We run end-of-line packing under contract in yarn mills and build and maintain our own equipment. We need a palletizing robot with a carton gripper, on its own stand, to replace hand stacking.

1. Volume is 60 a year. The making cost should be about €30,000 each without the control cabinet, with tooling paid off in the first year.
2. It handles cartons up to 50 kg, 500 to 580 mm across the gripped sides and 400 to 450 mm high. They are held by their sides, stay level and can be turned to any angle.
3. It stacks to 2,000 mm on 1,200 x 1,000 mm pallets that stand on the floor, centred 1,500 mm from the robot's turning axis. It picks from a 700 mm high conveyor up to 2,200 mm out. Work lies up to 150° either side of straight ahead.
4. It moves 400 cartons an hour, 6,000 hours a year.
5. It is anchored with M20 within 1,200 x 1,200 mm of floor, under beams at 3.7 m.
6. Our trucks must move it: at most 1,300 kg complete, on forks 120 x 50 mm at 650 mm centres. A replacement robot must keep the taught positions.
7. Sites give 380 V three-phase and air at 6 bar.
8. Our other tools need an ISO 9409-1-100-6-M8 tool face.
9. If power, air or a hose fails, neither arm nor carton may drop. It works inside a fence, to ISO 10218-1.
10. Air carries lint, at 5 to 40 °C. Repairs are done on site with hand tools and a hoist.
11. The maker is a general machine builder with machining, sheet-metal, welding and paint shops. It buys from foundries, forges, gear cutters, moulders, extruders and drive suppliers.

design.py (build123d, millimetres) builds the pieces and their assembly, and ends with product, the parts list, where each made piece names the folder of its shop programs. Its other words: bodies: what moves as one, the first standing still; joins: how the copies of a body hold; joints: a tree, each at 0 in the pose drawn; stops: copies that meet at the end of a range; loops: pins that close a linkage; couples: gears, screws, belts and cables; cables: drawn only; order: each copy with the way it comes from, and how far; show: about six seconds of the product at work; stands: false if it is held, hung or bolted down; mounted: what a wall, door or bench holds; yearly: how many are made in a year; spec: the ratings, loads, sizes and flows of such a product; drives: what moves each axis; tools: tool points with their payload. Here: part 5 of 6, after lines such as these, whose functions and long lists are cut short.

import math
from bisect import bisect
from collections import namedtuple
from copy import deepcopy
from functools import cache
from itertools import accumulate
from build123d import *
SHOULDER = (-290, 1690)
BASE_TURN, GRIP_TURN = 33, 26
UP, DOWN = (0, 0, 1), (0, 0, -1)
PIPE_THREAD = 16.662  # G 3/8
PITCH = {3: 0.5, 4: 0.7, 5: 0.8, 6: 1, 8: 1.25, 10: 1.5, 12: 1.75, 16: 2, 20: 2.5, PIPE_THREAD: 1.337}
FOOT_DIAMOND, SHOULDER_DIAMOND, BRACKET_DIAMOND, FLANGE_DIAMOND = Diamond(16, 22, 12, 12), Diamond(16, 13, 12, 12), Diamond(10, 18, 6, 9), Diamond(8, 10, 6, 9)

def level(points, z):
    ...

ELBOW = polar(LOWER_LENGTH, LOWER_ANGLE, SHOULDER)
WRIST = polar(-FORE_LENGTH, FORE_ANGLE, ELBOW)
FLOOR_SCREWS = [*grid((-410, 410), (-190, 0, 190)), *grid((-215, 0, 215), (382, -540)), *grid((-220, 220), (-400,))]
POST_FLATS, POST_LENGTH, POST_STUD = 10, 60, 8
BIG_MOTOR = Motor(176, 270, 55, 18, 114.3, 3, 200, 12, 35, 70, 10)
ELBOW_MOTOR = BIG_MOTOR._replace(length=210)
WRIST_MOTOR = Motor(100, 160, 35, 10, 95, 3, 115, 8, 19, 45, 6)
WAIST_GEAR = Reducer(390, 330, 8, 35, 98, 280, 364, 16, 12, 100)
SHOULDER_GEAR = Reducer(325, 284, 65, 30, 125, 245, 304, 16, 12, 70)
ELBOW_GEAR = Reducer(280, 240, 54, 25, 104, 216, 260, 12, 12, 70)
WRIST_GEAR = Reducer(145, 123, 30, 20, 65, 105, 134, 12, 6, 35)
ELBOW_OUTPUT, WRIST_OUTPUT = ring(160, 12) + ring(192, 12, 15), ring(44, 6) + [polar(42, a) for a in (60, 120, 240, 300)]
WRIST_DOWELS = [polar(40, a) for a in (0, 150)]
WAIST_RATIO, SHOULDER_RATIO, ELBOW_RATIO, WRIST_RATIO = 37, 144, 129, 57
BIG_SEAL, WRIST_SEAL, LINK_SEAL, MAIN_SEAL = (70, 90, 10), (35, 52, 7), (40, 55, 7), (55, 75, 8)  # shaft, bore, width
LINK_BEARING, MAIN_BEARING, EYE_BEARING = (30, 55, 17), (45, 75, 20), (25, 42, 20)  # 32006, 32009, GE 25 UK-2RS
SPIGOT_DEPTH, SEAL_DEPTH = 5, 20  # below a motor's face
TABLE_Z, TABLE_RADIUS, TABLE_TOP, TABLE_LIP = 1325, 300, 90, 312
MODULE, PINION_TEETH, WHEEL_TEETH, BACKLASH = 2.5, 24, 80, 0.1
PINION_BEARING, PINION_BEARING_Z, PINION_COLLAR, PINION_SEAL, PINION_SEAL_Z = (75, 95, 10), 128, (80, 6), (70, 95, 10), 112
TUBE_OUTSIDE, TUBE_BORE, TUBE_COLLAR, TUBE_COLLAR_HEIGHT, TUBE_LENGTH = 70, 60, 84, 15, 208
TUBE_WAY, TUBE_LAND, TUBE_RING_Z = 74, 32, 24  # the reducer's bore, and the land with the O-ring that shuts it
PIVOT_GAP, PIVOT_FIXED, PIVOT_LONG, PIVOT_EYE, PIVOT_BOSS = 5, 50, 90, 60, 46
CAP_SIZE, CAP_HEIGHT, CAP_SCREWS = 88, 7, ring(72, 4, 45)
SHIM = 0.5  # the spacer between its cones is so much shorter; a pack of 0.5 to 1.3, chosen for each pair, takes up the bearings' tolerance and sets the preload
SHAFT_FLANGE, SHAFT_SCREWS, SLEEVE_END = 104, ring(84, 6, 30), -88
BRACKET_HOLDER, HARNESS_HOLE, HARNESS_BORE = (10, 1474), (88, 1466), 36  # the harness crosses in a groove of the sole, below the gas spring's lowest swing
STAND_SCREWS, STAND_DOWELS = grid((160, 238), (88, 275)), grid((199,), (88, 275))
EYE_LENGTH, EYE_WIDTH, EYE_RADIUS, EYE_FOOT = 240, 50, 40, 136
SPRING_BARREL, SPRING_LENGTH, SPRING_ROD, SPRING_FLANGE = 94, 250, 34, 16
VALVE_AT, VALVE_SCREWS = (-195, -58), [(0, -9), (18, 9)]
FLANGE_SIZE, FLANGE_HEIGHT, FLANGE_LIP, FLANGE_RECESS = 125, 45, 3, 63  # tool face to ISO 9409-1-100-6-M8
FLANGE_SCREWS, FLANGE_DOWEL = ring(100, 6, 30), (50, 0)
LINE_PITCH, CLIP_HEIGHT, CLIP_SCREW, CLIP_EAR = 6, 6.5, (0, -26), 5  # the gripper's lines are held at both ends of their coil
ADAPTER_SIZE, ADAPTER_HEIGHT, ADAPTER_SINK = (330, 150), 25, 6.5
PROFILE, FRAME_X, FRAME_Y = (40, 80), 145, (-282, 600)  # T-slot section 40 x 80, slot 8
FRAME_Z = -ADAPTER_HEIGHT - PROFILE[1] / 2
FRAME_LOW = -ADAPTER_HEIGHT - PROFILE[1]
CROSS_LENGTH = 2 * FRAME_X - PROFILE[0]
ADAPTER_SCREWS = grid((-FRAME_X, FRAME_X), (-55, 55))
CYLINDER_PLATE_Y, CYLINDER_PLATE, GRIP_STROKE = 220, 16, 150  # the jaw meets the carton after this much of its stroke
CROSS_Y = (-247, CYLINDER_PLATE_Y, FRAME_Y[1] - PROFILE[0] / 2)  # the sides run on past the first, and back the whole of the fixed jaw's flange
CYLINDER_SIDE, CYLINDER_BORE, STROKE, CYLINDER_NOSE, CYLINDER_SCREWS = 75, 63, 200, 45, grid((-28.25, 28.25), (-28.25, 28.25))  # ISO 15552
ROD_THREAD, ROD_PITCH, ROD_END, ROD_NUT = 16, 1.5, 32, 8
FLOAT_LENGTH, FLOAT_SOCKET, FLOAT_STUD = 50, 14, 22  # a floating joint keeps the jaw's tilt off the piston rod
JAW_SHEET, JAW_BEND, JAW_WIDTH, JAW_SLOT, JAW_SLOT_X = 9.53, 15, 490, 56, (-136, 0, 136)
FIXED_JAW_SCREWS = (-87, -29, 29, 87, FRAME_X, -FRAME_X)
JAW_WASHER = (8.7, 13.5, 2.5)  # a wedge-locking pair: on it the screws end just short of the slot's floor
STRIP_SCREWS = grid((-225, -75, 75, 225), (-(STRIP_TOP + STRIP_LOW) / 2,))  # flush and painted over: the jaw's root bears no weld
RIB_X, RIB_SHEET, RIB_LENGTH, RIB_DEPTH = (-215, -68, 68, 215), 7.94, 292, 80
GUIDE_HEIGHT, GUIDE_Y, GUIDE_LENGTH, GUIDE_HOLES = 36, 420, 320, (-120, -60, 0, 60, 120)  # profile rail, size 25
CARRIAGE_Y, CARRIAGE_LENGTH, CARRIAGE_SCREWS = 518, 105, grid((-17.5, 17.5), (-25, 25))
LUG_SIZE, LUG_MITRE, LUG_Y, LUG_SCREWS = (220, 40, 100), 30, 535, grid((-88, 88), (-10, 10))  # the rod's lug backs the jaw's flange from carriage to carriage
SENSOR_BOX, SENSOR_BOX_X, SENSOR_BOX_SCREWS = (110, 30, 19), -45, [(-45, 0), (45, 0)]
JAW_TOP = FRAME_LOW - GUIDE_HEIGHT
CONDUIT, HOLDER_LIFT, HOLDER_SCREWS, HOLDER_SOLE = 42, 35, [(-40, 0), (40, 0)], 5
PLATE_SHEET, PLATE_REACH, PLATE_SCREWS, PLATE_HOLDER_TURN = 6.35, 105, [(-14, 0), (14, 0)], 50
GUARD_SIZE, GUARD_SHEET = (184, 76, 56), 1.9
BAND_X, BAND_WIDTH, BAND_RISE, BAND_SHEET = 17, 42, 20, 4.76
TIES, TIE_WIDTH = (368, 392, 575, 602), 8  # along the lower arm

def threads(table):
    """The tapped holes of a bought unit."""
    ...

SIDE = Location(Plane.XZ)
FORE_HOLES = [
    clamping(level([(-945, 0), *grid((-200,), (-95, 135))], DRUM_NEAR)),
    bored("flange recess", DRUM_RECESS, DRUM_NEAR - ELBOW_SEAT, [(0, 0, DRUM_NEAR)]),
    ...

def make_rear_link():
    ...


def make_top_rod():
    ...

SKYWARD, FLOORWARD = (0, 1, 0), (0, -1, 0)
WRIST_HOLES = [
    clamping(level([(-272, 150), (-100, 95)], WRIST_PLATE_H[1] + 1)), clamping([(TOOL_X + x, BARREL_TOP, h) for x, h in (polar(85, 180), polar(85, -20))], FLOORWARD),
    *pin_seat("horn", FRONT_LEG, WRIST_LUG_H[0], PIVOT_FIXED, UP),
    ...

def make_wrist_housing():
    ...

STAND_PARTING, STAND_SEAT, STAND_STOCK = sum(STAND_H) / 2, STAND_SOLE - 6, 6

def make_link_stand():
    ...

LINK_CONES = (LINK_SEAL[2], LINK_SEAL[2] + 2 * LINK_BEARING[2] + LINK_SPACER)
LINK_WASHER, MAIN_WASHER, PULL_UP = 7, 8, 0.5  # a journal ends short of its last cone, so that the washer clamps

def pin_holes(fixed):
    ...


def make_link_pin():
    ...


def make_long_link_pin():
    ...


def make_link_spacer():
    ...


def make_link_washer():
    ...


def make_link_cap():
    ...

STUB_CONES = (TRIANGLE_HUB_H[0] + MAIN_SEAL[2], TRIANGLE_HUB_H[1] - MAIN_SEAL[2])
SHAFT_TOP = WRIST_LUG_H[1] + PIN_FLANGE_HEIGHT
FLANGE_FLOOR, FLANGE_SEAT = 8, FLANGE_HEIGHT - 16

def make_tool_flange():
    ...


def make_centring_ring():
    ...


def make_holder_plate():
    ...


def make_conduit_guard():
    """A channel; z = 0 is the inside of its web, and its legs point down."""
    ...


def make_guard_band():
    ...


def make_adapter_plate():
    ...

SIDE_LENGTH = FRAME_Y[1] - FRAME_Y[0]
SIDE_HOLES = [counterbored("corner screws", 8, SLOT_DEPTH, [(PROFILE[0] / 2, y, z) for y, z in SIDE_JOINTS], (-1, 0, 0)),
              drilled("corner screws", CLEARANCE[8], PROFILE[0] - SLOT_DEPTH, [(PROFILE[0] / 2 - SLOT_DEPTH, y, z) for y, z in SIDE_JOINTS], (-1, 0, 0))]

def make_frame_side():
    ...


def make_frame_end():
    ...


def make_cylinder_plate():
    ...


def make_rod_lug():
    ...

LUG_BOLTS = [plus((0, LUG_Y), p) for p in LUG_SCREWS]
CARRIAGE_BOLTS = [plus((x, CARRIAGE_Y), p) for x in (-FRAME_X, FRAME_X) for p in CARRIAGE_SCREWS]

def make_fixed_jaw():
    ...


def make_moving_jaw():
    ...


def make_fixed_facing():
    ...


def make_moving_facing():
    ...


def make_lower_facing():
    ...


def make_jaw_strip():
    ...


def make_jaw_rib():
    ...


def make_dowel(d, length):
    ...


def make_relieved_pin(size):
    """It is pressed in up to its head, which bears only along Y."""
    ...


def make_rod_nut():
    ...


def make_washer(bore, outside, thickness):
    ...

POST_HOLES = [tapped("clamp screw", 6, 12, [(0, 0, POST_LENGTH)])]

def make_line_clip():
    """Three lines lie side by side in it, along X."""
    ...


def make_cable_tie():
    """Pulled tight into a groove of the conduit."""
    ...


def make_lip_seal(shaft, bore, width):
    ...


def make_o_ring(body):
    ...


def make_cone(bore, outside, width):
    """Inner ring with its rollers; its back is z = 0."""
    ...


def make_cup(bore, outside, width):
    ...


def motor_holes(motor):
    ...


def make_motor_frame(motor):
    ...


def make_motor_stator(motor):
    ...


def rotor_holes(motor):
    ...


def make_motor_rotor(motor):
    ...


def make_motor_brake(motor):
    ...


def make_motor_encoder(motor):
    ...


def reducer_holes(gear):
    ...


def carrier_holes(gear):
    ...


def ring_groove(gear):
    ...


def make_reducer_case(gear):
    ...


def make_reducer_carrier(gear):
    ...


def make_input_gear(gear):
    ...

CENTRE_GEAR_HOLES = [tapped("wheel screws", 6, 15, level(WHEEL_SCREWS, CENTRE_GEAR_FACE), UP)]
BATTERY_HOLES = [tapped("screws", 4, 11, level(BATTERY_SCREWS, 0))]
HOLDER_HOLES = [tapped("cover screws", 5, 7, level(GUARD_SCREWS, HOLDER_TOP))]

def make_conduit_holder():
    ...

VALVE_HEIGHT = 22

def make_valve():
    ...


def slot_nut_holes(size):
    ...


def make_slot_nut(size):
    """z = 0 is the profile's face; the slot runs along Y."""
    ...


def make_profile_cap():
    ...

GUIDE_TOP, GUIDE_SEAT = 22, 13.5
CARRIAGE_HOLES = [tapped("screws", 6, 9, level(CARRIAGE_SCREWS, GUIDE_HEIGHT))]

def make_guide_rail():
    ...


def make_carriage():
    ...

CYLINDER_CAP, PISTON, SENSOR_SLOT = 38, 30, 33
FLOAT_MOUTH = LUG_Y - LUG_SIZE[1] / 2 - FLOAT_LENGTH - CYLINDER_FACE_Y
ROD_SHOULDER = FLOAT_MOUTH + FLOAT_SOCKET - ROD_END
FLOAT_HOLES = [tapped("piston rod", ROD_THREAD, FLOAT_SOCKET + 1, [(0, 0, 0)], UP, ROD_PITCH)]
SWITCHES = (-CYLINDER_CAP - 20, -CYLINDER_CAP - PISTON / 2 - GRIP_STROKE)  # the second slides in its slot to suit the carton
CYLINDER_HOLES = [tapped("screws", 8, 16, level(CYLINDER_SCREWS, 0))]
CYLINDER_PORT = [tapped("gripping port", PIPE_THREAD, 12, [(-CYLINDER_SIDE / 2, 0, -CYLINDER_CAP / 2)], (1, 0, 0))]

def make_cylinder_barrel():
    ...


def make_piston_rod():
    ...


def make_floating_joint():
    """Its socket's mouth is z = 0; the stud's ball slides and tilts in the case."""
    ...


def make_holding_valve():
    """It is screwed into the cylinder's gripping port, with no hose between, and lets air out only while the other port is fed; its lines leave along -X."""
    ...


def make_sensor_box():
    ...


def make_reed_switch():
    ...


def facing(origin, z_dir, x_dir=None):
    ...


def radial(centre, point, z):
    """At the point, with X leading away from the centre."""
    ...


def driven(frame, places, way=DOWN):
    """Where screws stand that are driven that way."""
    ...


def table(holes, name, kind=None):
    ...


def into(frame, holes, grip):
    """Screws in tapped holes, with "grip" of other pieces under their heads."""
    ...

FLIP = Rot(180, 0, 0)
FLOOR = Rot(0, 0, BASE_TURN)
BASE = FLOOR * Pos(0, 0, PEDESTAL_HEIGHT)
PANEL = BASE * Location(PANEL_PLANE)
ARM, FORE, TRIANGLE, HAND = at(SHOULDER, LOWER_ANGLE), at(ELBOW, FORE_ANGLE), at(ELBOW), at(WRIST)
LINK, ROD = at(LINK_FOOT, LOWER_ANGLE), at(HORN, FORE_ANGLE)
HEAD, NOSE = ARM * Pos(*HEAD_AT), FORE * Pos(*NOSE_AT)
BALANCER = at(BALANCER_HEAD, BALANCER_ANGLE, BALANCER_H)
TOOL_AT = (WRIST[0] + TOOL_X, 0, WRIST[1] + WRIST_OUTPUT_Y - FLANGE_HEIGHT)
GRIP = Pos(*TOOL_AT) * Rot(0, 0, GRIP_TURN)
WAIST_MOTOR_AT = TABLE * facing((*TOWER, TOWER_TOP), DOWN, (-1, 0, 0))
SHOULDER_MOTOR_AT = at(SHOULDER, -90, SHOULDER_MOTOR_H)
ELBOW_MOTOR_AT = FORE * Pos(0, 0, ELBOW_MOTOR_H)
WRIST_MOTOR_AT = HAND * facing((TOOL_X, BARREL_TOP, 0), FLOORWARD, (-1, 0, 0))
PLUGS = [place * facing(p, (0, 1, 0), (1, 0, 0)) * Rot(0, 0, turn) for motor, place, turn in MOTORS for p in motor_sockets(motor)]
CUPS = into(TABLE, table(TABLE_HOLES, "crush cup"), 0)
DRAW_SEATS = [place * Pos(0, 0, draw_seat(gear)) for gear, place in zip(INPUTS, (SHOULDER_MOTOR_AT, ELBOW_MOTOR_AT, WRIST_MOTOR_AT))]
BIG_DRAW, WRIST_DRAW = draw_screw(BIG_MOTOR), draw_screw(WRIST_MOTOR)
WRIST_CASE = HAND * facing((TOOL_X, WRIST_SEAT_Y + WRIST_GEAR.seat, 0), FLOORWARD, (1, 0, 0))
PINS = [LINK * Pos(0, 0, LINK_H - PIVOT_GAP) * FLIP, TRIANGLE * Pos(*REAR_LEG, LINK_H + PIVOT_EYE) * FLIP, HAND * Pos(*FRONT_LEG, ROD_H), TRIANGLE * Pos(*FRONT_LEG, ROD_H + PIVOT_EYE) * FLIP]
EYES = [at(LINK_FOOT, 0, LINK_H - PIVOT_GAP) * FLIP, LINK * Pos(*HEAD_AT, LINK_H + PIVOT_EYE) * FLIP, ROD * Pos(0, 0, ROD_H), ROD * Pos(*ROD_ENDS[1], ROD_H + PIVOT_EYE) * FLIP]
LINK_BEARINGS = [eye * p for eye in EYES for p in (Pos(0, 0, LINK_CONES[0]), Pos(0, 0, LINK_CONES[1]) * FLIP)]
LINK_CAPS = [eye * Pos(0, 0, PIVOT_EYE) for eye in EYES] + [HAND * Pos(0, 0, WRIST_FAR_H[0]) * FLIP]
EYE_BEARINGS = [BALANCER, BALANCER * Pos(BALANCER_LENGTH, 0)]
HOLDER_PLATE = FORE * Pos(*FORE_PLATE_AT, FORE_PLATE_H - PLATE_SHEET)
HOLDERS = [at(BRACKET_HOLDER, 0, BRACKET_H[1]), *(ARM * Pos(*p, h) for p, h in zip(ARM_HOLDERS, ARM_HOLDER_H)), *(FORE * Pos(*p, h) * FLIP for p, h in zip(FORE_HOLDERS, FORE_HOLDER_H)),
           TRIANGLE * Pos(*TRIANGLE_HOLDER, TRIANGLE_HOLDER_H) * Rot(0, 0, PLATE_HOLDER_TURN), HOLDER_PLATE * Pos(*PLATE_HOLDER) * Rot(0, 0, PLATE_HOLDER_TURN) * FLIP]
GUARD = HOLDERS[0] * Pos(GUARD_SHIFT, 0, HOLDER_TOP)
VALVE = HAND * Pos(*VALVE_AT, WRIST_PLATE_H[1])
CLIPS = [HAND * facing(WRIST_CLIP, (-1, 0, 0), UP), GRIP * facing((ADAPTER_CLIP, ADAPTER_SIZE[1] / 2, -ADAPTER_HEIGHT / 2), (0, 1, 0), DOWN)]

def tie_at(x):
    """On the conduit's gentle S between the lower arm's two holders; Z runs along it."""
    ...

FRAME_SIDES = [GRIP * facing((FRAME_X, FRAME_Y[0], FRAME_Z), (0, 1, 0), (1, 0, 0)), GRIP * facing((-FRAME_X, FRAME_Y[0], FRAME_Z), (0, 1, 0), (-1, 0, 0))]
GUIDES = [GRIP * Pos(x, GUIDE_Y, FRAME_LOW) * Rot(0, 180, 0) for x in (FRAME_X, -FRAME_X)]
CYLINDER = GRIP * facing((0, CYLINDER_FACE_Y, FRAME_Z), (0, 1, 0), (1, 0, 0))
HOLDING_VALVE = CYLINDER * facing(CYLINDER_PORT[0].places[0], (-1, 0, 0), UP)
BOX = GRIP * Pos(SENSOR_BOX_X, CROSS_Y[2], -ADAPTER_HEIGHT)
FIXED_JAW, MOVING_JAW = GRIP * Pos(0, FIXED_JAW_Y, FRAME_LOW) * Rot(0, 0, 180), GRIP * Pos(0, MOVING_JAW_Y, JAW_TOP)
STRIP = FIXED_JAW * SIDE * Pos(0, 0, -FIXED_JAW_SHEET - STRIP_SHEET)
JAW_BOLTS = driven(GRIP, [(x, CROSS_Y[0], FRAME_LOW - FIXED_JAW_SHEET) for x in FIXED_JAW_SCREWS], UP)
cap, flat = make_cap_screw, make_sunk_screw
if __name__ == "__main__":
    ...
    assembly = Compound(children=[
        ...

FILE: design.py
        *[p * flat(6, 20) for p in driven(HAND, level(SHAFT_SCREWS, SHAFT_TOP))],  # Wrist shaft screw
        # levelling rods
        SIDE * make_link_stand(),  # Link stand-1
        *[p * cap(12, 35) for p in driven(SIDE, [(x, STAND_SEAT, h) for x, h in STAND_SCREWS], FLOORWARD)],  # Stand screw
        LINK * make_rear_link(),  # Rear link-1
        ROD * make_top_rod(),  # Top rod-1
        *[p * make_link_pin() for p in PINS[:3]],  # Link pin
        PINS[3] * make_long_link_pin(),  # Long link pin-1
        *[p * flat(6, 20) for pin, fixed in zip(PINS, [PIVOT_FIXED] * 3 + [PIVOT_LONG]) for p in driven(pin, pin_holes(fixed)[0].places, UP)],  # Link pin screw
        *[p * make_cone(*LINK_BEARING) for p in LINK_BEARINGS],  # Link bearing cone
        *[p * make_cup(*LINK_BEARING) for p in LINK_BEARINGS],  # Link bearing cup

        *[p * Pos(0, 0, LINK_BEARING[2]) * make_link_spacer() for p in LINK_BEARINGS[0::2]],  # Link spacer
        *[p * Pos(0, 0, LINK_BEARING[2]) * make_washer(LINK_BEARING[0] + 0.1, 42, SHIM) for p in LINK_BEARINGS[1::2]],  # Link shim
        *[p * make_lip_seal(*LINK_SEAL) for p in EYES],  # Link seal
        *[p * Pos(0, 0, LINK_CONES[1]) * make_link_washer() for p in PINS],  # Link washer
        *[p * Pos(0, 0, LINK_CONES[1] + LINK_WASHER) * flat(10, 25) for p in PINS],  # Link end screw
        *[p * make_link_cap() for p in LINK_CAPS],  # Link cap
        *[p * flat(5, 16) for place in LINK_CAPS for p in driven(place, level(CAP_SCREWS, CAP_HEIGHT))],  # Link cap screw
        # wrist
        HAND * make_wrist_housing(),  # Wrist housing-1
        WRIST_CASE * make_reducer_case(WRIST_GEAR),  # Wrist reducer case-1
        GRIP * Pos(0, 0, FLANGE_HEIGHT + WRIST_GEAR.length) * FLIP * make_reducer_carrier(WRIST_GEAR),  # Wrist reducer carrier-1
        WRIST_MOTOR_AT * make_input_gear(WRIST_GEAR),  # Wrist input gear-1
        DRAW_SEATS[2] * make_washer(*WRIST_DRAW[2]),  # Wrist input screw seal-1
        DRAW_SEATS[2] * Pos(0, 0, WRIST_DRAW[2][2]) * cap(*WRIST_DRAW[:2]),  # Wrist input screw-1
        WRIST_CASE * Pos(0, 0, ring_groove(WRIST_GEAR)) * make_o_ring(WRIST_GEAR.body),  # Wrist O-ring-1
        *[p * cap(6, 35) for p in into(HAND, table(WRIST_HOLES, "reducer screws"), WRIST_GEAR.flange)],  # Wrist case screw
        WRIST_MOTOR_AT * Pos(0, 0, SEAL_DEPTH - WRIST_SEAL[2]) * make_lip_seal(*WRIST_SEAL),  # Wrist seal-1
        WRIST_MOTOR_AT * make_motor_frame(WRIST_MOTOR),  # Wrist motor frame-1
        WRIST_MOTOR_AT * make_motor_stator(WRIST_MOTOR),  # Wrist motor stator-1
        WRIST_MOTOR_AT * make_motor_rotor(WRIST_MOTOR),  # Wrist motor rotor-1
        WRIST_MOTOR_AT * make_motor_brake(WRIST_MOTOR),  # Wrist motor brake-1
        WRIST_MOTOR_AT * make_motor_encoder(WRIST_MOTOR),  # Wrist motor encoder-1
        *[p * cap(8, 25) for p in into(HAND, table(WRIST_HOLES, "wrist motor screws"), WRIST_MOTOR.flange)],  # Wrist motor screw
        GRIP * make_tool_flange(),  # Tool flange-1
        GRIP * radial((0, 0), WRIST_DOWELS[0], FLANGE_HEIGHT) * make_relieved_pin(FLANGE_DIAMOND),  # Flange dowel-1
        *[p * cap(8, 30) for p in driven(GRIP, level(WRIST_OUTPUT, FLANGE_SEAT), UP)],  # Flange screw
        VALVE * make_valve(),  # Gripper valve-1
        *[p * cap(4, 30) for p in driven(VALVE, level(VALVE_SCREWS, VALVE_HEIGHT))],  # Valve screw
        # conduit
        HOLDER_PLATE * make_holder_plate(),  # Holder plate-1
        *[p * cap(6, 16) for p in into(FORE, table(FORE_HOLES, "holder plate"), PLATE_SHEET)],  # Holder plate screw
        *[p * make_conduit_holder() for p in HOLDERS],  # Conduit holder
        *[p * cap(6, 14) for place in HOLDERS[:6] for p in driven(place, level(HOLDER_SCREWS, HOLDER_SOLE))],  # Holder screw
        *[p * cap(6, 12) for p in driven(HOLDERS[6], level(HOLDER_SCREWS, HOLDER_SOLE))],  # Short holder screw
        GUARD * make_conduit_guard(),  # Conduit guard-1
        GUARD * Pos(BAND_X, 0, GUARD_SHEET) * make_guard_band(),  # Guard band-1
        *[tie_at(x) * make_cable_tie() for x in TIES],  # Cable tie
        *[p * make_line_clip() for p in CLIPS],  # Line clip
        *[p * Pos(*CLIP_SCREW, CLIP_EAR) * cap(5, 16) for p in CLIPS],  # Clip screw
        *[p * cap(5, 8) for p in into(HOLDERS[0], HOLDER_HOLES, GUARD_SHEET)],  # Guard screw
        # gripper
        GRIP * make_centring_ring(),  # Centring ring-1
        GRIP * Pos(*FLANGE_DOWEL, -11) * make_dowel(8, 20),  # Tool dowel-1
        GRIP * make_adapter_plate(),  # Adapter plate-1
        *[p * cap(8, 30) for p in driven(GRIP, level(FLANGE_SCREWS, 9 - ADAPTER_HEIGHT), UP)],  # Tool screw
        *[p * cap(8, 30) for p in driven(GRIP, level(ADAPTER_SCREWS, -ADAPTER_SINK))],  # Adapter screw
        *[p * make_frame_side() for p in FRAME_SIDES],  # Frame side
        *[GRIP * facing((-CROSS_LENGTH / 2, y, FRAME_Z), (1, 0, 0), (0, 1, 0)) * make_frame_end() for y in CROSS_Y[0::2]],  # Frame end
        *[p * cap(8, 45) for side in FRAME_SIDES for p in driven(side, SIDE_HOLES[1].places, (-1, 0, 0))],  # Corner screw
        *[side * p * make_profile_cap() for side in FRAME_SIDES for p in (FLIP, Pos(0, 0, SIDE_LENGTH))],  # Profile cap
        *[GRIP * Pos(*p, -ADAPTER_HEIGHT) * make_slot_nut(8) for p in ADAPTER_SCREWS],  # Slot nut
        *[GRIP * Pos(x, CROSS_Y[0], FRAME_LOW) * FLIP * Rot(0, 0, 90 * (abs(x) < FRAME_X)) * make_slot_nut(8) for x in FIXED_JAW_SCREWS],  # Slot nut
        *[guide * Pos(0, y) * make_slot_nut(6) for guide in GUIDES for y in GUIDE_HOLES],  # Rail nut
        *[BOX * Pos(*p) * Rot(0, 0, 90) * make_slot_nut(6) for p in SENSOR_BOX_SCREWS],  # Rail nut
        BOX * make_sensor_box(),  # Sensor box-1
        *[p * cap(6, 30) for p in driven(BOX, level(SENSOR_BOX_SCREWS, SENSOR_BOX[2]))],  # Box screw
        *[guide * make_guide_rail() for guide in GUIDES],  # Guide rail
        *[guide * Pos(0, y, GUIDE_SEAT) * cap(6, 25) for guide in GUIDES for y in GUIDE_HOLES],  # Rail screw
        *[guide * Pos(0, CARRIAGE_Y - GUIDE_Y) * make_carriage() for guide in GUIDES],  # Carriage
        CYLINDER * Pos(0, 0, CYLINDER_PLATE / 2) * make_cylinder_plate(),  # Cylinder plate-1
        CYLINDER * make_cylinder_barrel(),  # Cylinder barrel-1
        CYLINDER * make_piston_rod(),  # Piston rod-1
        HOLDING_VALVE * make_holding_valve(),  # Holding valve-1
        CYLINDER * Pos(0, SENSOR_SLOT, SWITCHES[0]) * make_reed_switch(),  # Open reed switch-1
        CYLINDER * Pos(0, SENSOR_SLOT, SWITCHES[1]) * make_reed_switch(),  # Shut reed switch-1
        *[p * cap(8, 30) for p in into(CYLINDER, CYLINDER_HOLES, CYLINDER_PLATE)],  # Cylinder screw
        GRIP * facing((0, LUG_Y, JAW_TOP), (0, -1, 0), (1, 0, 0)) * make_rod_lug(),  # Rod lug-1
        CYLINDER * Pos(0, 0, FLOAT_MOUTH - ROD_NUT) * make_rod_nut(),  # Rod nut-1
        CYLINDER * Pos(0, 0, FLOAT_MOUTH) * make_floating_joint(),  # Floating joint-1
        FIXED_JAW * make_fixed_jaw(),  # Fixed jaw-1
        FIXED_JAW * SIDE * make_fixed_facing(),  # Fixed facing-1
        STRIP * make_jaw_strip(),  # Jaw strip-1
        *[p * flat(5, 16) for p in driven(STRIP, level(STRIP_SCREWS, 0), UP)],  # Strip screw
        *[p * make_washer(*JAW_WASHER) for p in JAW_BOLTS],  # Jaw washer
        *[p * Pos(0, 0, JAW_WASHER[2]) * cap(8, 30) for p in JAW_BOLTS],  # Fixed jaw screw
        MOVING_JAW * make_moving_jaw(),  # Moving jaw-1
        MOVING_JAW * SIDE * make_moving_facing(),  # Moving facing-1
        MOVING_JAW * SIDE * make_lower_facing(),  # Lower facing-1
        *[MOVING_JAW * facing((x - RIB_SHEET / 2, JAW_SHEET, -JAW_SHEET), (1, 0, 0), (0, 1, 0)) * make_jaw_rib() for x in RIB_X],  # Jaw rib
        *[p * cap(6, 16) for p in driven(GRIP, level(CARRIAGE_BOLTS, JAW_TOP - JAW_SHEET), UP)],  # Carriage screw
        *[p * cap(8, 25) for p in driven(GRIP, level(LUG_BOLTS, JAW_TOP - JAW_SHEET), UP)],  # Lug screw
    ])


# ================================================================ the product
def n(name, *numbers):
    """Names of copies; a range stands for all its numbers."""
    return [f"{name}-{k}" for item in numbers or (1,) for k in (item if isinstance(item, range) else (item,))]


def upto(count, batch=1):
    """The numbers of the batch-th lot of so many copies."""
    return range(count * (batch - 1) + 1, count * batch + 1)


def ones(*names):
    return [f"{name}-1" for name in names]


def spot(frame, point=(0, 0, 0)):
    return [round(v, 4) for v in (frame * Pos(*point)).position]


def way(frame, direction=UP):
    return [round(v, 6) for v in ((frame * Pos(*direction)).position - frame.position).normalized()]


YELLOW, SLATE, GREY, WHITE, BLACK = "#f7ab14 paint", "#646b7c paint", "#5f6a74 paint", "#e2e2df paint", "#1c1d20 paint"
# The aluminium castings are solution treated and aged to T6 before they are machined; the alloy steel bar is bought hardened and tempered
IRON, CAST_ALUMINIUM, STEEL, ALLOY, BAR = "cast iron", "aluminium A356", "mild steel S235", "alloy steel 42CrMo4", "aluminium 6061-T6"
MADE = {
    "Floor plate": (STEEL, GREY), "Pedestal leg": (STEEL, GREY), "Pedestal rail": (STEEL, GREY), "Top plate": (STEEL, GREY),
    "Base": (IRON, SLATE), "Cable tube": ("steel C45", "blackened steel"), "Connector panel": (STEEL, "#4a4d58 paint"), "Battery hatch": (STEEL, BLACK), "Brake board": ("FR4", "green plastic"),
    "Turntable": ("ductile iron", YELLOW), "Waist wheel": ("case-hardening steel 16MnCr5", "steel"), "Waist pinion": ("case-hardening steel 16MnCr5", "steel"),
    "Lower arm": (CAST_ALUMINIUM, YELLOW), "Forearm": (CAST_ALUMINIUM, YELLOW), "Triangle": (CAST_ALUMINIUM, YELLOW), "Rear link": (CAST_ALUMINIUM, YELLOW),
    "Top rod": (CAST_ALUMINIUM, YELLOW), "Wrist housing": (CAST_ALUMINIUM, YELLOW), "Balancer eye": (CAST_ALUMINIUM, YELLOW),
    "Balancer bracket": (CAST_ALUMINIUM, YELLOW), "Link stand": (CAST_ALUMINIUM, YELLOW), "Balancer pin": (ALLOY, "blackened steel"),
    "Elbow stub": (ALLOY, YELLOW), "Wrist shaft": (ALLOY, YELLOW), "Wrist sleeve": ("steel C45", "blackened steel"), "Link pin": (ALLOY, YELLOW), "Long link pin": (ALLOY, YELLOW),
    "Main spacer": ("steel C45", "blackened steel"), "Link spacer": ("steel C45", "blackened steel"), "Main washer": ("steel C45", "blackened steel"), "Link washer": ("steel C45", "blackened steel"),
    "Hub cap": (BAR, YELLOW), "Link cap": (BAR, YELLOW), "Tool flange": ("steel C45", YELLOW), "Holder plate": (STEEL, BLACK), "Conduit guard": (STEEL, "#35363a paint"),
    "Centring ring": ("steel C45", "blackened steel"), "Adapter plate": (BAR, "aluminium"), "Cylinder plate": (BAR, "aluminium"), "Rod lug": (BAR, "aluminium"),
    "Frame side": ("aluminium 6063-T6", "aluminium"), "Frame end": ("aluminium 6063-T6", "aluminium"),
    "Fixed jaw": ("aluminium 5052-H32", WHITE), "Moving jaw": ("aluminium 5052-H32", WHITE), "Jaw rib": ("aluminium 5052-H32", WHITE),
    "Fixed facing": ("rubber NR", "#e2e2df rubber"), "Moving facing": ("rubber NR", "#e2e2df rubber"), "Lower facing": ("rubber NR", "#e2e2df rubber"),
    "Jaw strip": ("aluminium 5052-H32", WHITE), "Guard band": (STEEL, BLACK), "Pin cover": (STEEL, YELLOW), "Balancer spacer": ("steel C45", "blackened steel"),
    "Stop pin": (STEEL, SLATE), "Crush cup": (STEEL, YELLOW), "Ear pin": (STEEL, YELLOW), "Base floor": ("aluminium 5052-H32", "aluminium"), "Floor lid": ("aluminium 5052-H32", "aluminium"),
    "Clamp hanger": (STEEL, SLATE)}
# Cap screws are of class 12.9 (plated ones 8.8, countersunk ones 10.9) and go in with a threadlocker that seals.
# The reducers' output faces, the base's floor and its lid, caps, grease nipples and plugs go on with liquid sealant
STANDARD = {
    "Panel screw": "ISO4762 M6x14", "Connector screw": "ISO4762 M4x10", "Standoff": "STANDOFF M3x15",
    "Board screw": "ISO4762 M3x8", "Battery screw": "ISO4762 M4x10", "Earth stud": "STUD M6x16", "Earth nut": "ISO4032 M6", "Earth screw": "ISO4762 M6x10",
    "Waist case screw": "ISO4762 M12x50", "Waist output screw": "ISO4762 M16x60",
    "Wheel screw": "ISO4762 M6x35", "Pinion screw": "ISO4762 M10x90", "Motor screw": "ISO4762 M12x35", "Grease plug": "ISO4026 M8x8",
    "Shoulder output screw": "ISO4762 M16x130", "Bracket screw": "ISO4762 M16x50", "Dowel": "ISO2338 10x30", "Gas spring screw": "ISO4762 M8x30", "Balancer pin screw": "ISO10642 M6x20",
    "Elbow case screw": "ISO4762 M12x50", "Main end screw": "ISO10642 M12x30", "Link end screw": "ISO10642 M10x25", "Wrist case screw": "ISO4762 M6x35", "Wrist motor screw": "ISO4762 M8x25",
    "Flange screw": "ISO4762 M8x30", "Valve screw": "ISO4762 M4x30", "Holder plate screw": "ISO4762 M6x16", "Holder screw": "ISO4762 M6x14", "Short holder screw": "ISO4762 M6x12",
    "Guard screw": "ISO4762 M5x8", "Zero pin": "ISO2338 20x100", "Tool dowel": "ISO2338 8x20", "Tool screw": "ISO4762 M8x30", "Adapter screw": "ISO4762 M8x30", "Corner screw": "ISO4762 M8x45", "Rail screw": "ISO4762 M6x25",
    "Cylinder screw": "ISO4762 M8x30", "Rod nut": "ISO4035 M16x1.5", "Fixed jaw screw": "ISO4762 M8x30", "Carriage screw": "ISO4762 M6x16", "Lug screw": "ISO4762 M8x25",
    "Drain plug": "ISO4026 M8x8", "Input screw": "ISO4762 M10x65", "Wrist input screw": "ISO4762 M5x60", "Base clamp screw": "ISO4762 M6x75",
    "Turntable clamp screw": "ISO4762 M6x45", "Clip screw": "ISO4762 M5x16", "Lid nut": "CLINCH M5", "Cup screw": "ISO4762 M8x16",
    "Locating pin": "ISO2338 16x40", "Box screw": "ISO4762 M6x30", "Hanger screw": "ISO4762 M6x14", "Hanger nut": "CLINCH M6", "Hanger pin": "ISO2338 6x20",
    **{f"{name} O-ring": f"ORING {bore - 5}x3" for name, bore in (("Waist", WAIST_GEAR.body), ("Shoulder", SHOULDER_GEAR.body), ("Elbow", ELBOW_GEAR.body), ("Wrist", WRIST_GEAR.body), ("Tube", TUBE_WAY))}}
PLATED = {"Base screw": "ISO4762 M16x45", "Hatch screw": "ISO4762 M5x8", "Floor screw": "ISO4762 M5x10", "Lid screw": "ISO4762 M5x10"}
PAINTED_OVER = {"Shoulder case screw": "ISO4762 M12x90", "Elbow output screw": "ISO4762 M10x50", "Stub screw": "ISO4762 M10x30", "Hub cap screw": "ISO10642 M6x20",
                "Wrist shaft screw": "ISO10642 M6x20", "Stand screw": "ISO4762 M12x35", "Link pin screw": "ISO10642 M6x20", "Link cap screw": "ISO10642 M5x16", "Pin cover screw": "ISO4762 M4x10"}


def unit(name, grams, finish="steel", material="steel", holes=(), stud=None):
    """A bought piece; stud: the diameter, pitch and ends in z of a male thread."""
    male = [{"male": True, "d": stud[0], "pitch": stud[1], "from": [0, 0, stud[2]], "to": [0, 0, stud[3]]}] if stud else []
    return {"bought": name, "grams": grams, "finish": finish, "material": material, **({"threads": threads(holes) + male} if holes or stud else {})}


def servo(prefix, name, motor, grams):
    return {f"{prefix} frame": unit(name, grams[0], BLACK, "aluminium", motor_holes(motor)), f"{prefix} stator": unit(name, grams[1], "copper"),
            f"{prefix} rotor": unit(name, grams[2], holes=rotor_holes(motor)), f"{prefix} brake": unit(name, grams[3], "blackened steel"),
            f"{prefix} encoder": unit(name, grams[4], "green plastic", "plastic")}


def reducer(prefix, name, gear, grams):
    last = {"Waist centre gear": unit(name, grams[2], holes=CENTRE_GEAR_HOLES)} if gear is WAIST_GEAR else {f"{prefix} input gear": unit(name, grams[2])}
    return {f"{prefix} reducer case": unit(name, grams[0], "#565b66 paint" if gear is WAIST_GEAR else YELLOW, holes=[h for h in reducer_holes(gear) if h.kind == "tap"]),
            f"{prefix} reducer carrier": unit(name, grams[1], holes=[h for h in carrier_holes(gear) if h.kind == "tap"]), **last}


def seal(sizes, grams, rubber="NBR"):
    return unit("radial shaft seal {}x{}x{} {}".format(*sizes, rubber), grams, "black rubber", f"rubber {rubber}")


def diamond(size, grams):
    return unit(f"diamond locating pin DIN 6321 C {size.d} g6 x {size.head}, shank {size.shank} n6, hardened", grams)


GAS_SPRING, AIR_CYLINDER, GUIDE = "gas spring balancer 10 kN, stroke 160", "air cylinder ISO 15552 63x200, 6 bar, with port throttles", "linear guide, profile rail 25 x 320 with one long carriage"
PINION_BALLS, EYE_JOINT = "deep groove ball bearing 6815-2RS C3, sealed and greased for life", "spherical plain bearing GE 25 UK-2RS, PTFE lined, sealed and maintenance-free"
BOUGHT = {
    **servo("Main motor", "AC servo motor 400 V 5.5 kW 35 Nm, with 24 V brake and absolute encoder", BIG_MOTOR, (5900, 11200, 7400, 2800, 200)),
    **servo("Elbow motor", "AC servo motor 400 V 2.9 kW 18.6 Nm, with 24 V brake and absolute encoder", ELBOW_MOTOR, (4800, 6800, 5000, 2200, 200)),
    **servo("Wrist motor", "AC servo motor 400 V 1 kW 3.18 Nm, with 24 V brake and absolute encoder", WRIST_MOTOR, (1100, 1700, 1000, 500, 100)),
    **reducer("Waist", "hollow cycloidal reducer 260C, 37:1", WAIST_GEAR, (24500, 38900, 2600)),
    **reducer("Shoulder", "cycloidal reducer size 500, 4900 Nm, 144:1", SHOULDER_GEAR, (19200, 36000, 2000)),
    **reducer("Elbow", "cycloidal reducer 160E, 129:1", ELBOW_GEAR, (8400, 18000, 2000)),
    **reducer("Wrist", "cycloidal reducer 20E, 57:1", WRIST_GEAR, (1700, 3000, 400)),
    "Shaft seal": seal(BIG_SEAL, 45, "FKM"), "Pinion seal": seal(PINION_SEAL, 55, "FKM"), "Wrist seal": seal(WRIST_SEAL, 15), "Link seal": seal(LINK_SEAL, 15), "Main seal": seal(MAIN_SEAL, 30),
    "Main bearing cone": unit("tapered roller bearing 32009", 220), "Main bearing cup": unit("tapered roller bearing 32009", 120),
    "Link bearing cone": unit("tapered roller bearing 32006", 110), "Link bearing cup": unit("tapered roller bearing 32006", 60),
    "Main shim": unit("shim rings DIN 988 45x55", 3), "Link shim": unit("shim rings DIN 988 30x42", 3),
    "Pinion bearing outer ring": unit(PINION_BALLS, 65), "Pinion bearing inner ring": unit(PINION_BALLS, 85),
    **{f"{name} screw seal": unit(f"bonded sealing washer M{size}, steel and NBR", grams, "zinc steel") for name, size, grams in (("Pinion", 10, 1), ("Input", 10, 1), ("Wrist input", 5, 0.3))},
    "Earth washer": unit("serrated lock washer M6", 0.3, "zinc steel"), "Jaw washer": unit("wedge-locking washer pair M8", 1.6, "zinc steel"),
    "Earth lug": unit("crimp ring terminal M6 for 6 mm2", 3, "zinc steel", "copper"),
    "Tube bush": unit(f"rubber cable grommet for a {TUBE_BORE} mm bore", 12, "black rubber", "rubber EPDM"), "Harness bush": unit(f"rubber cable grommet for a {HARNESS_BORE} mm bore", 7, "black rubber", "rubber EPDM"),
    "Balancer bearing ring": unit(EYE_JOINT, 60), "Balancer bearing ball": unit(EYE_JOINT, 50),
    "Gas spring barrel": unit(GAS_SPRING, 8500, "#202226 paint"), "Gas spring rod": unit(GAS_SPRING, 3500, "chrome"),
    "Buffer": unit("polyurethane stop buffer 40x10 with M8 stud", 30, "#3a3d44 plastic", "polyurethane", stud=(8, 1.25, 0, -8)),
    "Pitch sleeve": unit("polyurethane bush 40x52x34, natural", 35, "#e0a028 plastic", "polyurethane"),
    "Cup buffer": unit("polyurethane plug buffer 50x6 for a 40 mm bore", 30, "#3a3d44 plastic", "polyurethane"),
    "Elbow pad": unit("polyurethane stop pad 52x15x15", 14, "#3a3d44 plastic", "polyurethane"), "Stop sleeve": unit("polyurethane bush 40x52x34", 35, "#3a3d44 plastic", "polyurethane"),
    "Base clamp": unit("split strain-relief clamp for eight cables, with rubber inserts", 150, "black plastic", "PA6"),
    "Turntable clamp": unit("split strain-relief clamp for eight cables, with rubber inserts and feet", 180, "black plastic", "PA6"),
    "Clamp post": unit(f"hexagon spacer M6 x {POST_LENGTH}, male and female, steel", 40, "zinc steel", holes=POST_HOLES, stud=(6, 1, 0, -POST_STUD)),
    "Line clip": unit("cushioned clip for three lines to 6 mm", 6, "black plastic", "PA6"), "Cable tie": unit("cable tie 7.6 x 200", 3, "black plastic", "PA6"),
    "Relieved pin": diamond(FOOT_DIAMOND, 36), "Shoulder dowel": diamond(SHOULDER_DIAMOND, 25), "Diamond pin": diamond(BRACKET_DIAMOND, 10), "Flange dowel": diamond(FLANGE_DIAMOND, 5),
    "Grease nipple": unit("grease nipple DIN 71412 M8", 5, "zinc steel", stud=(8, 1.25, 0, -6)),
    "Air union": unit("push-in bulkhead union for 8 mm tube, M10", 18, "brass", "brass", stud=(10, 1.5, 0, -8)),
    "Heavy connector": unit("heavy connector 24 B, keyed, with modules for 690 V 70 A and for signals, hood and gland", 750, "#b9bcbe paint", "aluminium"),
    "Motor plug": unit("keyed right-angle motor plug, 630 V 30 A, 60 A for 3 s", 110, "#cfd2d4 paint", "aluminium", stud=(16, 2, 0, -8)),
    "Battery pack": unit("encoder battery box, 3.6 V lithium primary, with fuse", 120, "black plastic", "plastic", BATTERY_HOLES),
    "Conduit holder": unit("conduit holder NW 36, with brass thread inserts", 90, "black plastic", "PA6", HOLDER_HOLES),
    "Gripper valve": unit("5/2 double solenoid valve 24 V 2 W, with a non-return valve in its supply and terminals for three sensors", 190, "#5f9bd3 paint", "aluminium"),
    "Holding valve": unit("pilot-operated check valve G 3/8 with manual release and a 24 V pressure switch, set to 5 bar", 140, "aluminium", "aluminium", stud=(PIPE_THREAD, PITCH[PIPE_THREAD], 0, -9)),
    "Sensor box": unit("sensor junction box 24 V, four keyed M8 sockets", 70, "black plastic", "PA6"),
    "Profile cap": unit("end cap for profile 40x80", 12, "black plastic", "PA6"),
    "Slot nut": unit("slot nut 8, M8", 14, "zinc steel", holes=slot_nut_holes(8)), "Rail nut": unit("slot nut 8, M6", 15, "zinc steel", holes=slot_nut_holes(6)),
    "Guide rail": unit(GUIDE, 1030), "Carriage": unit(GUIDE, 690, holes=CARRIAGE_HOLES),
    "Cylinder barrel": unit(AIR_CYLINDER, 2050, "#2a2b2e paint", "aluminium", CYLINDER_HOLES + CYLINDER_PORT), **{f"{end} reed switch": unit(f"reed switch 24 V with slot clamp, for the {end.lower()} jaw", 10, "black plastic", "plastic") for end in ("Open", "Shut")},
    "Piston rod": unit(AIR_CYLINDER, 930, "chrome", stud=(ROD_THREAD, ROD_PITCH, ROD_SHOULDER + ROD_END, ROD_SHOULDER)),
    "Floating joint": unit("floating joint M16x1.5 for air cylinders, for 1 mm of offset and 5 degrees", 300, "zinc steel", holes=FLOAT_HOLES, stud=(ROD_THREAD, ROD_PITCH, FLOAT_LENGTH + FLOAT_STUD, FLOAT_LENGTH))}


# ---------------------------------------------------------------- bodies
def motor_body(prefix, k=1):
    return [f"{prefix} {part}-{k}" for part in ("frame", "stator", "brake", "encoder")]


def pin_name(k):
    return f"Link pin-{k}" if k < 4 else "Long link pin-1"


def pin_body(k):
    return [pin_name(k), *n("Link pin screw", upto(6, k)), *n("Link bearing cone", upto(2, k)), *n("Link spacer", k), *n("Link shim", k), *n("Link washer", k), *n("Link end screw", k)]


def eye_body(k):
    return [*n("Link bearing cup", upto(2, k)), *n("Link seal", k), *n("Link cap", k), *n("Link cap screw", upto(4, k))]


def axis_fittings(k):
    """Plugs and grease ports of the k-th axis."""
    return [*n("Motor plug", upto(2, k)), *n("Grease nipple", k), *n("Grease plug", k)]


BODIES = {
    "base": ones("Base"),
    "turntable": [*ones("Turntable", "Waist reducer case", "Waist O-ring", "Shoulder reducer case", "Shoulder O-ring", "Balancer bracket", "Link stand", "Conduit holder", "Conduit guard"),
                  *ones("Pinion bearing outer ring", "Pinion seal", "Guard band", "Pin cover", "Turntable clamp"), *n("Clamp post", 1, 2), *n("Turntable clamp screw", 1, 2), *n("Pin cover screw", upto(3)), *n("Harness bush", 1, 2),
                  *n("Waist case screw", upto(16)), *n("Shoulder case screw", upto(16)), *n("Shaft seal", 1, 2), *motor_body("Main motor"), *motor_body("Main motor", 2), *n("Motor screw", upto(8)),
                  *axis_fittings(1), *axis_fittings(2), *n("Crush cup", 1, 2), *n("Cup screw", 1, 2), *n("Cup buffer", 1, 2),
                  *n("Bracket screw", upto(6)), *n("Dowel", 1, 2), *n("Diamond pin", 1, 2), *n("Stand screw", upto(4)), *eye_body(1),
                  "Balancer pin-2", "Balancer bearing ball-2", "Balancer spacer-2", *n("Balancer pin screw", upto(4, 2)), *n("Holder screw", 1, 2), *n("Guard screw", 1, 2)],
    "waist wheel": [*ones("Waist wheel", "Waist centre gear"), *n("Wheel screw", upto(6))],
    "waist rotor": ones("Main motor rotor", "Waist pinion", "Pinion screw", "Pinion screw seal", "Pinion bearing inner ring"),
    "shoulder rotor": ["Main motor rotor-2", *ones("Shoulder input gear", "Input screw", "Input screw seal")],
    "lower arm": [*ones("Lower arm", "Shoulder reducer carrier", "Elbow reducer carrier", "Elbow stub", "Balancer pin", "Balancer bearing ball", "Balancer spacer", "Main spacer", "Main shim", "Main washer", "Main end screw"),
                  *n("Shoulder output screw", upto(15)), "Shoulder dowel-1", *n("Elbow output screw", upto(24)), *n("Stub screw", upto(6)), *n("Balancer pin screw", upto(4)), *n("Main bearing cone", 1, 2),
                  *n("Conduit holder", 2, 3), *n("Holder screw", 3, 4, 5, 6), *n("Cable tie", upto(4)), *n("Drain plug", 2, 3)],
    "balancer rod": ["Gas spring rod-1", "Balancer bearing ring-2"],
    "balancer barrel": [*ones("Gas spring barrel", "Balancer eye", "Balancer bearing ring"), *n("Gas spring screw", upto(4))],

    "forearm": [*ones("Forearm", "Elbow reducer case", "Elbow O-ring", "Elbow pad", "Buffer", "Tail pin", "Pitch sleeve"),
                *n("Elbow case screw", upto(12)), *motor_body("Elbow motor"), *n("Motor screw", upto(4, 3)), "Shaft seal-3", *axis_fittings(3),
                *n("Main bearing cup", 3, 4), *n("Main seal", 2, 3), "Holder plate-1", *n("Holder plate screw", 1, 2), *n("Conduit holder", 4, 5, 7), *n("Holder screw", 7, 8, 9, 10), *n("Short holder screw", 1, 2)],
    "elbow rotor": [*ones("Elbow motor rotor", "Elbow input gear"), "Input screw-2", "Input screw seal-2"],
    "triangle": [*ones("Triangle", "Hub cap", "Main seal", "Ear pin"), *n("Hub cap screw", upto(6)), *n("Main bearing cup", 1, 2), *pin_body(2), *pin_body(4),
                 "Pitch sleeve-2", "Conduit holder-6", *n("Holder screw", 11, 12)],
    "rear link": ["Rear link-1", *pin_body(1), *eye_body(2)],
    "top rod": ["Top rod-1", *eye_body(3), *eye_body(4)],
    "wrist": [*ones("Wrist housing", "Wrist shaft", "Wrist sleeve", "Wrist reducer case", "Wrist O-ring", "Wrist seal", "Gripper valve", "Line clip", "Clip screw"), *n("Wrist shaft screw", upto(6)), *n("Main bearing cone", 3, 4),
              "Main spacer-2", "Main shim-2", "Main washer-2", "Main end screw-2", "Link cap-5", *n("Link cap screw", upto(4, 5)), *pin_body(3), *n("Wrist case screw", upto(12)), *motor_body("Wrist motor"),
              *n("Wrist motor screw", upto(4)), *axis_fittings(4), *n("Valve screw", 1, 2)],
    "wrist rotor": ones("Wrist motor rotor", "Wrist input gear", "Wrist input screw", "Wrist input screw seal"),
    "gripper": [*ones("Wrist reducer carrier", "Tool flange", "Centring ring", "Tool dowel", "Adapter plate", "Cylinder plate", "Cylinder barrel", "Fixed jaw", "Fixed facing", "Jaw strip"),
                "Drain plug-4", "Line clip-2", "Clip screw-2", *n("Flange screw", upto(10)), "Flange dowel-1", *ones("Holding valve", "Sensor box"), *n("Box screw", 1, 2),
                *n("Tool screw", upto(6)), *n("Adapter screw", upto(4)), *n("Frame side", 1, 2), *n("Frame end", 1, 2), *n("Corner screw", upto(12)), *n("Profile cap", upto(4)), *n("Slot nut", upto(10)),
                *n("Rail nut", upto(12)), *n("Guide rail", 1, 2), *n("Rail screw", upto(10)), *ones("Open reed switch", "Shut reed switch"), *n("Cylinder screw", upto(4)), *n("Fixed jaw screw", upto(6)), *n("Jaw washer", upto(6)), *n("Strip screw", upto(4))],
    "jaw": [*ones("Moving jaw", "Moving facing", "Lower facing", "Piston rod", "Rod lug", "Rod nut", "Floating joint"), *n("Jaw rib", upto(4)), *n("Carriage", 1, 2), *n("Carriage screw", upto(8)), *n("Lug screw", upto(4))]}

EYE_OWNERS = ones("Link stand", "Rear link", "Top rod", "Top rod")
JOINS = [
    # MIG fillet welds on the pedestal, the moving jaw and the guard
    *([f"Pedestal leg-{k}", other, "weld"] for k in upto(4) for other in (f"Floor plate-{k}", "Top plate-1")),
    *([f"Pedestal rail-{k + lot}", f"Pedestal leg-{leg}", "weld"] for lot in (0, 4) for k in upto(4) for leg in (k, k % 4 + 1)),
    *([rib, "Moving jaw-1", "weld"] for rib in n("Jaw rib", upto(4))), ["Guard band-1", "Conduit guard-1", "weld"],
    ["Stop pin-1", "Base-1", "press"], ["Stop sleeve-1", "Stop pin-1", "press"], ["Elbow pad-1", "Forearm-1", "glue"],
    ["Tail pin-1", "Forearm-1", "press"], ["Pitch sleeve-1", "Tail pin-1", "press"], ["Ear pin-1", "Triangle-1", "press"], ["Pitch sleeve-2", "Ear pin-1", "press"],
    *([f"Cup buffer-{k}", f"Crush cup-{k}", "glue"] for k in upto(2)),
    *([nut, "Base floor-1", "press"] for nut in n("Lid nut", upto(6))), ["Shoulder dowel-1", "Lower arm-1", "press"],
    *([nut, "Clamp hanger-1", "press"] for nut in n("Hanger nut", 1, 2)), *([pin, "Base-1", "press"] for pin in n("Hanger pin", 1, 2)),
    *([pin, "Top plate-1", "press"] for pin in ones("Locating pin", "Relieved pin")), ["Flange dowel-1", "Tool flange-1", "press"],
    ["Cable tube-1", "Base-1", "press"], ["Zero pin-1", "Base-1", "press"], ["Tool dowel-1", "Tool flange-1", "press"], ["Wrist seal-1", "Wrist housing-1", "press"],
    *([post, "Connector panel-1", "press"] for post in [*n("Standoff", upto(4)), "Earth stud-1"]),
    ["Pinion seal-1", "Turntable-1", "press"], ["Pinion bearing inner ring-1", "Waist pinion-1", "press"],
    ["Tube bush-1", "Cable tube-1", "press"], ["Tube bush-2", "Base-1", "press"], *([bush, "Balancer bracket-1", "press"] for bush in n("Harness bush", 1, 2)),
    *([f"{side} facing-1", f"{side} jaw-1", "glue"] for side in ("Fixed", "Moving")), ["Lower facing-1", "Moving jaw-1", "glue"],
    *([f"{pin}-{k}", owner, "press"] for k, owner in enumerate(ones("Turntable", "Balancer bracket"), 1) for pin in ("Dowel", "Diamond pin")),
    *([f"Shaft seal-{k}", owner, "press"] for k, owner in enumerate(ones("Turntable", "Turntable", "Forearm"), 1)),
    *([f"Main seal-{k}", owner, "press"] for k, owner in enumerate(ones("Triangle", "Forearm", "Forearm"), 1)),
    *([f"Main bearing cup-{k}", owner, "press"] for k, owner in enumerate(ones("Triangle", "Triangle", "Forearm", "Forearm"), 1)),
    *([name, owner, "press"] for k, owner in enumerate(EYE_OWNERS, 1) for name in (f"Link seal-{k}", *n("Link bearing cup", upto(2, k)))),
    *([f"Balancer bearing ring-{k}", owner, "press"] for k, owner in enumerate(ones("Balancer eye", "Gas spring rod"), 1)),
    *([f"Balancer bearing ball-{k}", f"Balancer pin-{k}", "press"] for k in upto(2)),
    *([f"{end} reed switch-1", "Cylinder barrel-1", "clamp"] for end in ("Open", "Shut")),
    *([f"Profile cap-{k}", f"Frame side-{(k + 1) // 2}", "press"] for k in upto(4))]

# ---------------------------------------------------------------- joints: a positive shoulder leans forward, a positive elbow lowers the forearm
NEAR, FAR = [0, -1, 0], [0, 1, 0]
AHEAD = BASE_TURN - 90  # the waist's value when the arm points away from the connectors


def hinge(name, on, moves, point, axis=NEAR, **more):
    return {"name": name, "type": "hinge", "on": on, "moves": moves, "at": list(point) if len(point) == 3 else [point[0], 0, point[1]], "axis": list(axis), **more}


def loop(first, second, frame):
    return {"between": [first, second], "at": spot(frame), "axis": NEAR}


# The lower arm leans from 36 degrees back to 90 forward. The controller also keeps the forearm between 20 degrees up and 107 down: so shoulder and elbow each reach
# their ends only after the other has moved. Just beyond these limits stand the waist's pin, the shoulder's two crush cups, the forearm's two pitch pins and the elbow's pad.
JOINTS = [
    hinge("waist", "base", "turntable", (0, 0, TABLE_Z), UP, range=[AHEAD - 165, AHEAD + 165]),
    hinge("shoulder", "turntable", "lower arm", SHOULDER, range=[-30, 96], after={"elbow": 20}),
    hinge("elbow", "lower arm", "forearm", ELBOW, range=[-56, 55], after={"shoulder": 48}),
    hinge("wrist pivot", "forearm", "wrist", WRIST), hinge("flange", "wrist", "gripper", TOOL_AT, UP, range=[-360 - GRIP_TURN, 360 - GRIP_TURN]),
    {"name": "clamp", "type": "slide", "on": "gripper", "moves": "jaw", "at": spot(CYLINDER), "axis": way(GRIP, (0, -1, 0)), "range": [0, STROKE]},
    hinge("triangle pivot", "lower arm", "triangle", spot(HEAD, (0, 0, sum(STUB_CONES) / 2))), hinge("link foot", "turntable", "rear link", spot(EYES[0], (0, 0, 27))),
    hinge("rod pivot", "triangle", "top rod", spot(EYES[3], (0, 0, 27))), hinge("balancer foot", "turntable", "balancer rod", spot(EYE_BEARINGS[1])),
    {"name": "balancer stroke", "type": "slide", "on": "balancer rod", "moves": "balancer barrel", "at": spot(BALANCER, (EYE_LENGTH + SPRING_LENGTH, 0, 0)), "axis": way(BALANCER, (1, 0, 0))},
    hinge("waist wheel", "turntable", "waist wheel", (0, 0, TABLE_Z), UP), hinge("waist rotor", "turntable", "waist rotor", spot(WAIST_MOTOR_AT), UP),
    hinge("shoulder rotor", "turntable", "shoulder rotor", spot(SHOULDER_MOTOR_AT)), hinge("elbow rotor", "forearm", "elbow rotor", spot(ELBOW_MOTOR_AT)),
    hinge("wrist rotor", "wrist", "wrist rotor", spot(WRIST_MOTOR_AT), UP)]
LOOPS = [loop("rear link", "triangle", EYES[1] * Pos(0, 0, 27)), loop("top rod", "wrist", EYES[2] * Pos(0, 0, 27)), loop("balancer barrel", "lower arm", BALANCER)]
COUPLES = [
    {"follows": "waist wheel", "drive": "waist", "ratio": -WAIST_RATIO, "between": ones("Waist centre gear", "Waist reducer carrier"), "unit": True},
    {"follows": "waist rotor", "drive": "waist wheel", "ratio": -WHEEL_TEETH / PINION_TEETH, "between": ones("Waist pinion", "Waist wheel")},
    {"follows": "shoulder rotor", "drive": "shoulder", "ratio": SHOULDER_RATIO, "between": ones("Shoulder input gear", "Shoulder reducer carrier"), "unit": True},
    {"follows": "elbow rotor", "drive": "elbow", "ratio": -ELBOW_RATIO, "between": ones("Elbow input gear", "Elbow reducer carrier"), "unit": True},
    {"follows": "wrist rotor", "drive": "flange", "ratio": WRIST_RATIO, "between": ones("Wrist input gear", "Wrist reducer carrier"), "unit": True}]
# Torques are the motor's through its gearing at 80%, or less where the reducer, its screws or the controller set the limit; the speeds need 3,000 rpm at most.
# The waist's bearing is rated for a tilting moment of 12,740 Nm in work and twice that in a crash. At full reach the controller gives shoulder and elbow 0.6 s to reach
# their speed: with both lifting while the waist swings at full speed, the moment is 10,900 Nm.
# The shoulder holds its load without the gas spring, which takes about half of it. The cylinder pulls with 6 bar; with the rubber's friction of 0.8 the jaws hold
# twice what the payload asks in that same move, and 1.5 times what it asks in an emergency stop.
DRIVES = [
    {"joint": "waist", "by": ones("Main motor stator", "Main motor rotor"), "rated": 1960, "peak": 4900, "speed": 120, "brake": True},
    {"joint": "shoulder", "by": ["Main motor stator-2", "Main motor rotor-2"], "rated": 4030, "peak": 9000, "speed": 120, "brake": True},
    {"joint": "elbow", "by": ones("Elbow motor stator", "Elbow motor rotor"), "rated": 1560, "peak": 3900, "speed": 120, "brake": True},
    {"joint": "flange", "by": ones("Wrist motor stator", "Wrist motor rotor"), "rated": 145, "peak": 410, "speed": 240, "brake": True},
    {"joint": "clamp", "by": ones("Cylinder barrel", "Piston rod"), "rated": 1680, "peak": 1680, "speed": 400}]


# ---------------------------------------------------------------- order of assembly
def put(names, side=UP, travel=150):
    return {"put": [names] if isinstance(names, str) else names, "from": list(side), "travel": travel}


def group(name, first, *rest):
    return {"group": name, "steps": [{"put": [first] if isinstance(first, str) else first}, *rest]}


def back(direction):
    return [-v for v in direction]


def bearing(kind, k):
    return [f"{kind} bearing cup-{k}", f"{kind} bearing cone-{k}"]


def gear_set(prefix, *more):
    return [ones(f"{prefix} reducer case", f"{prefix} reducer carrier", *more), {"put": ones(f"{prefix} O-ring"), "in_place": "opened"}]


def motor_set(prefix, k=1):
    return [*motor_body(prefix, k), f"{prefix} rotor-{k}"]


def geared_motor(axis, motor, screw, k, side):
    """The input gear is keyed and screwed to its motor on the bench, and goes in with it."""
    return group(f"{axis.lower()} motor", motor, put(f"{axis} input gear-1", side, 90), put(f"{screw} seal-{k}", side, 25), put(f"{screw}-{k}", side, 90))


def plug_in(k):
    return put(n("Motor plug", upto(2, k)), way(PLUGS[2 * k - 1]), 30)


def load_eye(k):
    """Both cups are pressed in on the bench, with the eye on an anvil; the outer cone slides on once the pin is in."""
    outer = way(EYES[k - 1])
    return [put(n("Link bearing cup", 2 * k), outer, 40), put(bearing("Link", 2 * k - 1), back(outer), 40), put(n("Link seal", k), back(outer), 20)]


def pin_pivot(k):
    outer = way(EYES[k - 1])
    return [put(pin_name(k), back(outer), 160 if k == 4 else 112), put(n("Link pin screw", upto(6, k)), back(outer), 25), put(n("Link spacer", k), outer, 45),
            put(n("Link shim", k), outer, 45), put(n("Link bearing cone", 2 * k), outer, 40), put(n("Link washer", k), outer, 20), put(n("Link end screw", k), outer, 35), put(n("Link cap", k), outer, 15), put(n("Link cap screw", upto(4, k)), outer, 20)]


OUT, IN, FRONT = way(PANEL), back(way(PANEL)), way(BASE, (0, 1, 0))
ACROSS, LENGTHWISE, REARWARD = way(GRIP, (1, 0, 0)), way(GRIP, (0, 1, 0)), way(BALANCER, (1, 0, 0))
ORDER = [
    {"put": n("Floor plate", upto(4))}, put(n("Pedestal leg", upto(4))),
    *(put(f"Pedestal rail-{k + lot}", way(FLOOR * Rot(0, 0, 90 * (k - 1)), (0, -1, 0)), 200) for lot in (0, 4) for k in upto(4)),
    put("Top plate-1"), put(ones("Locating pin", "Relieved pin"), UP, 30),
    # the harness is laid in the base's first clamp before the floor goes on
    group("floor", "Base floor-1", put(n("Lid nut", upto(6)), UP, 10)),
    group("base", "Base-1", put("Cable tube-1"), {"put": ["Tube O-ring-1"], "in_place": "opened"}, put("Tube bush-2", DOWN, 30), put("Zero pin-1", UP, 40), put("Stop pin-1", UP, 110), put("Stop sleeve-1", UP, 45),
          put("Earth washer-2", DOWN, 20), put("Earth lug-2", DOWN, 20), put("Earth screw-1", DOWN, 20), put("Base clamp-1", DOWN, 120), put(n("Base clamp screw", 1, 2), DOWN, 90),
          put(n("Hanger pin", 1, 2), DOWN, 30), put("@floor", DOWN, 30), put(n("Floor screw", upto(len(FLOOR_SCREWS))), DOWN, 20)),
    put("@base"), put(n("Base screw", upto(8)), UP, 60),
    group("hatch", "Battery hatch-1", put("Battery pack-1", IN, 30), put(n("Battery screw", 1, 2), OUT, 20)),
    group("panel", "Connector panel-1", put([*n("Standoff", upto(4)), "Earth stud-1"], OUT, 25), put("Earth washer-1", IN, 20), put("Earth lug-1", IN, 20), put("Earth nut-1", IN, 20),
          put("Brake board-1", IN, 30), put(n("Board screw", upto(4)), IN, 20),
          put(n("Heavy connector", 1, 2), OUT, 40), put(n("Connector screw", upto(8)), OUT, 20), put(n("Air union", upto(4)), OUT, 20)),
    put("@panel", OUT, 80), put(n("Panel screw", upto(6)), OUT, 25), put("@hatch", OUT, 50), put(n("Hatch screw", 1, 2), OUT, 20),
    # waist
    group("waist reducer", *gear_set("Waist", "Waist centre gear"), put("Waist wheel-1", UP, 40), put(n("Wheel screw", upto(6)), UP, 40)),
    group("turntable", "Turntable-1", put("Shaft seal-1", DOWN, 130), put("@waist reducer", DOWN, 120), put(n("Waist case screw", upto(16)), DOWN, 70)),
    put("@turntable", UP, 260), put(n("Waist output screw", upto(12)), DOWN, 80), put("Tube bush-1", UP, 30),
    group("hanger", "Clamp hanger-1", put(n("Hanger nut", 1, 2), FRONT, 10)),
    put("@hanger", DOWN, 200), put(n("Hanger screw", 1, 2), DOWN, 20), put("Base clamp-2", back(FRONT), 30), put(n("Base clamp screw", 3, 4), back(FRONT), 90),
    put("Drain plug-1", DOWN, 20), put("Floor lid-1", DOWN, 130), put(n("Lid screw", upto(6)), DOWN, 20),
    put(n("Clamp post", 1, 2), UP, 20), put("Turntable clamp-1", NEAR, 70), put(n("Turntable clamp screw", 1, 2), UP, 60), put("Pinion seal-1", UP, 140),
    *(put(f"{name}-{k}", way(cup), travel) for k, cup in enumerate(CUPS, 1) for name, travel in (("Crush cup", 20), ("Cup screw", 80), ("Cup buffer", 20))),
    put(["Grease nipple-1", "Grease plug-1"], UP, 20), put(ones("Dowel", "Diamond pin"), UP, 30),
    group("pinion", "Waist pinion-1", put(ones("Pinion bearing outer ring", "Pinion bearing inner ring"), DOWN, 120)),
    group("waist motor", motor_set("Main motor"), put("@pinion", DOWN, 90), put("Pinion screw seal-1", DOWN, 70), put("Pinion screw-1", DOWN, 170)),
    put("@waist motor", UP, 250), put(n("Motor screw", upto(4)), UP, 45), plug_in(1),
    # shoulder
    group("shoulder reducer", *gear_set("Shoulder")),
    group("lower arm", "Lower arm-1", put("Shoulder dowel-1", FAR, 50), put("@shoulder reducer", FAR, 140), put(n("Shoulder output screw", upto(15)), FAR, 170),
          put(n("Drain plug", 2, 3), NEAR, 20)),
    put("Shaft seal-2", FAR, 40), put("@lower arm", NEAR, 260), put(n("Shoulder case screw", upto(16)), FAR, 120), put(["Grease nipple-2", "Grease plug-2"], FAR, 20),
    geared_motor("Shoulder", motor_set("Main motor", 2), "Input screw", 1, NEAR), put("@shoulder motor", FAR, 150), put(n("Motor screw", upto(4, 2)), FAR, 45), plug_in(2),
    # balancer, with its gas let out
    put("Balancer bracket-1", UP, 60), put(n("Bracket screw", upto(6)), UP, 70), put("Harness bush-1", NEAR, 25), put("Harness bush-2", FAR, 25),
    group("balancer", ones("Gas spring barrel", "Gas spring rod"), put("Balancer eye-1", back(REARWARD), 40), put(n("Gas spring screw", upto(4)), REARWARD, 40),
          put(ones("Balancer bearing ring", "Balancer bearing ball"), NEAR, 50), put(["Balancer bearing ring-2", "Balancer bearing ball-2"], FAR, 40),
          put("Balancer spacer-1", FAR, 30), put("Balancer spacer-2", NEAR, 30)),
    {"put": ["@balancer"], "path": [[380 * v for v in REARWARD], [0, 0, 300], [0, -250, 0]]},
    put("Balancer pin-1", NEAR, 210), put(n("Balancer pin screw", upto(4)), NEAR, 25), put("Balancer pin-2", FAR, 210), put(n("Balancer pin screw", upto(4, 2)), FAR, 25),
    put("Pin cover-1", NEAR, 20), put(n("Pin cover screw", upto(3)), NEAR, 20),
    # elbow
    group("elbow reducer", *gear_set("Elbow")),
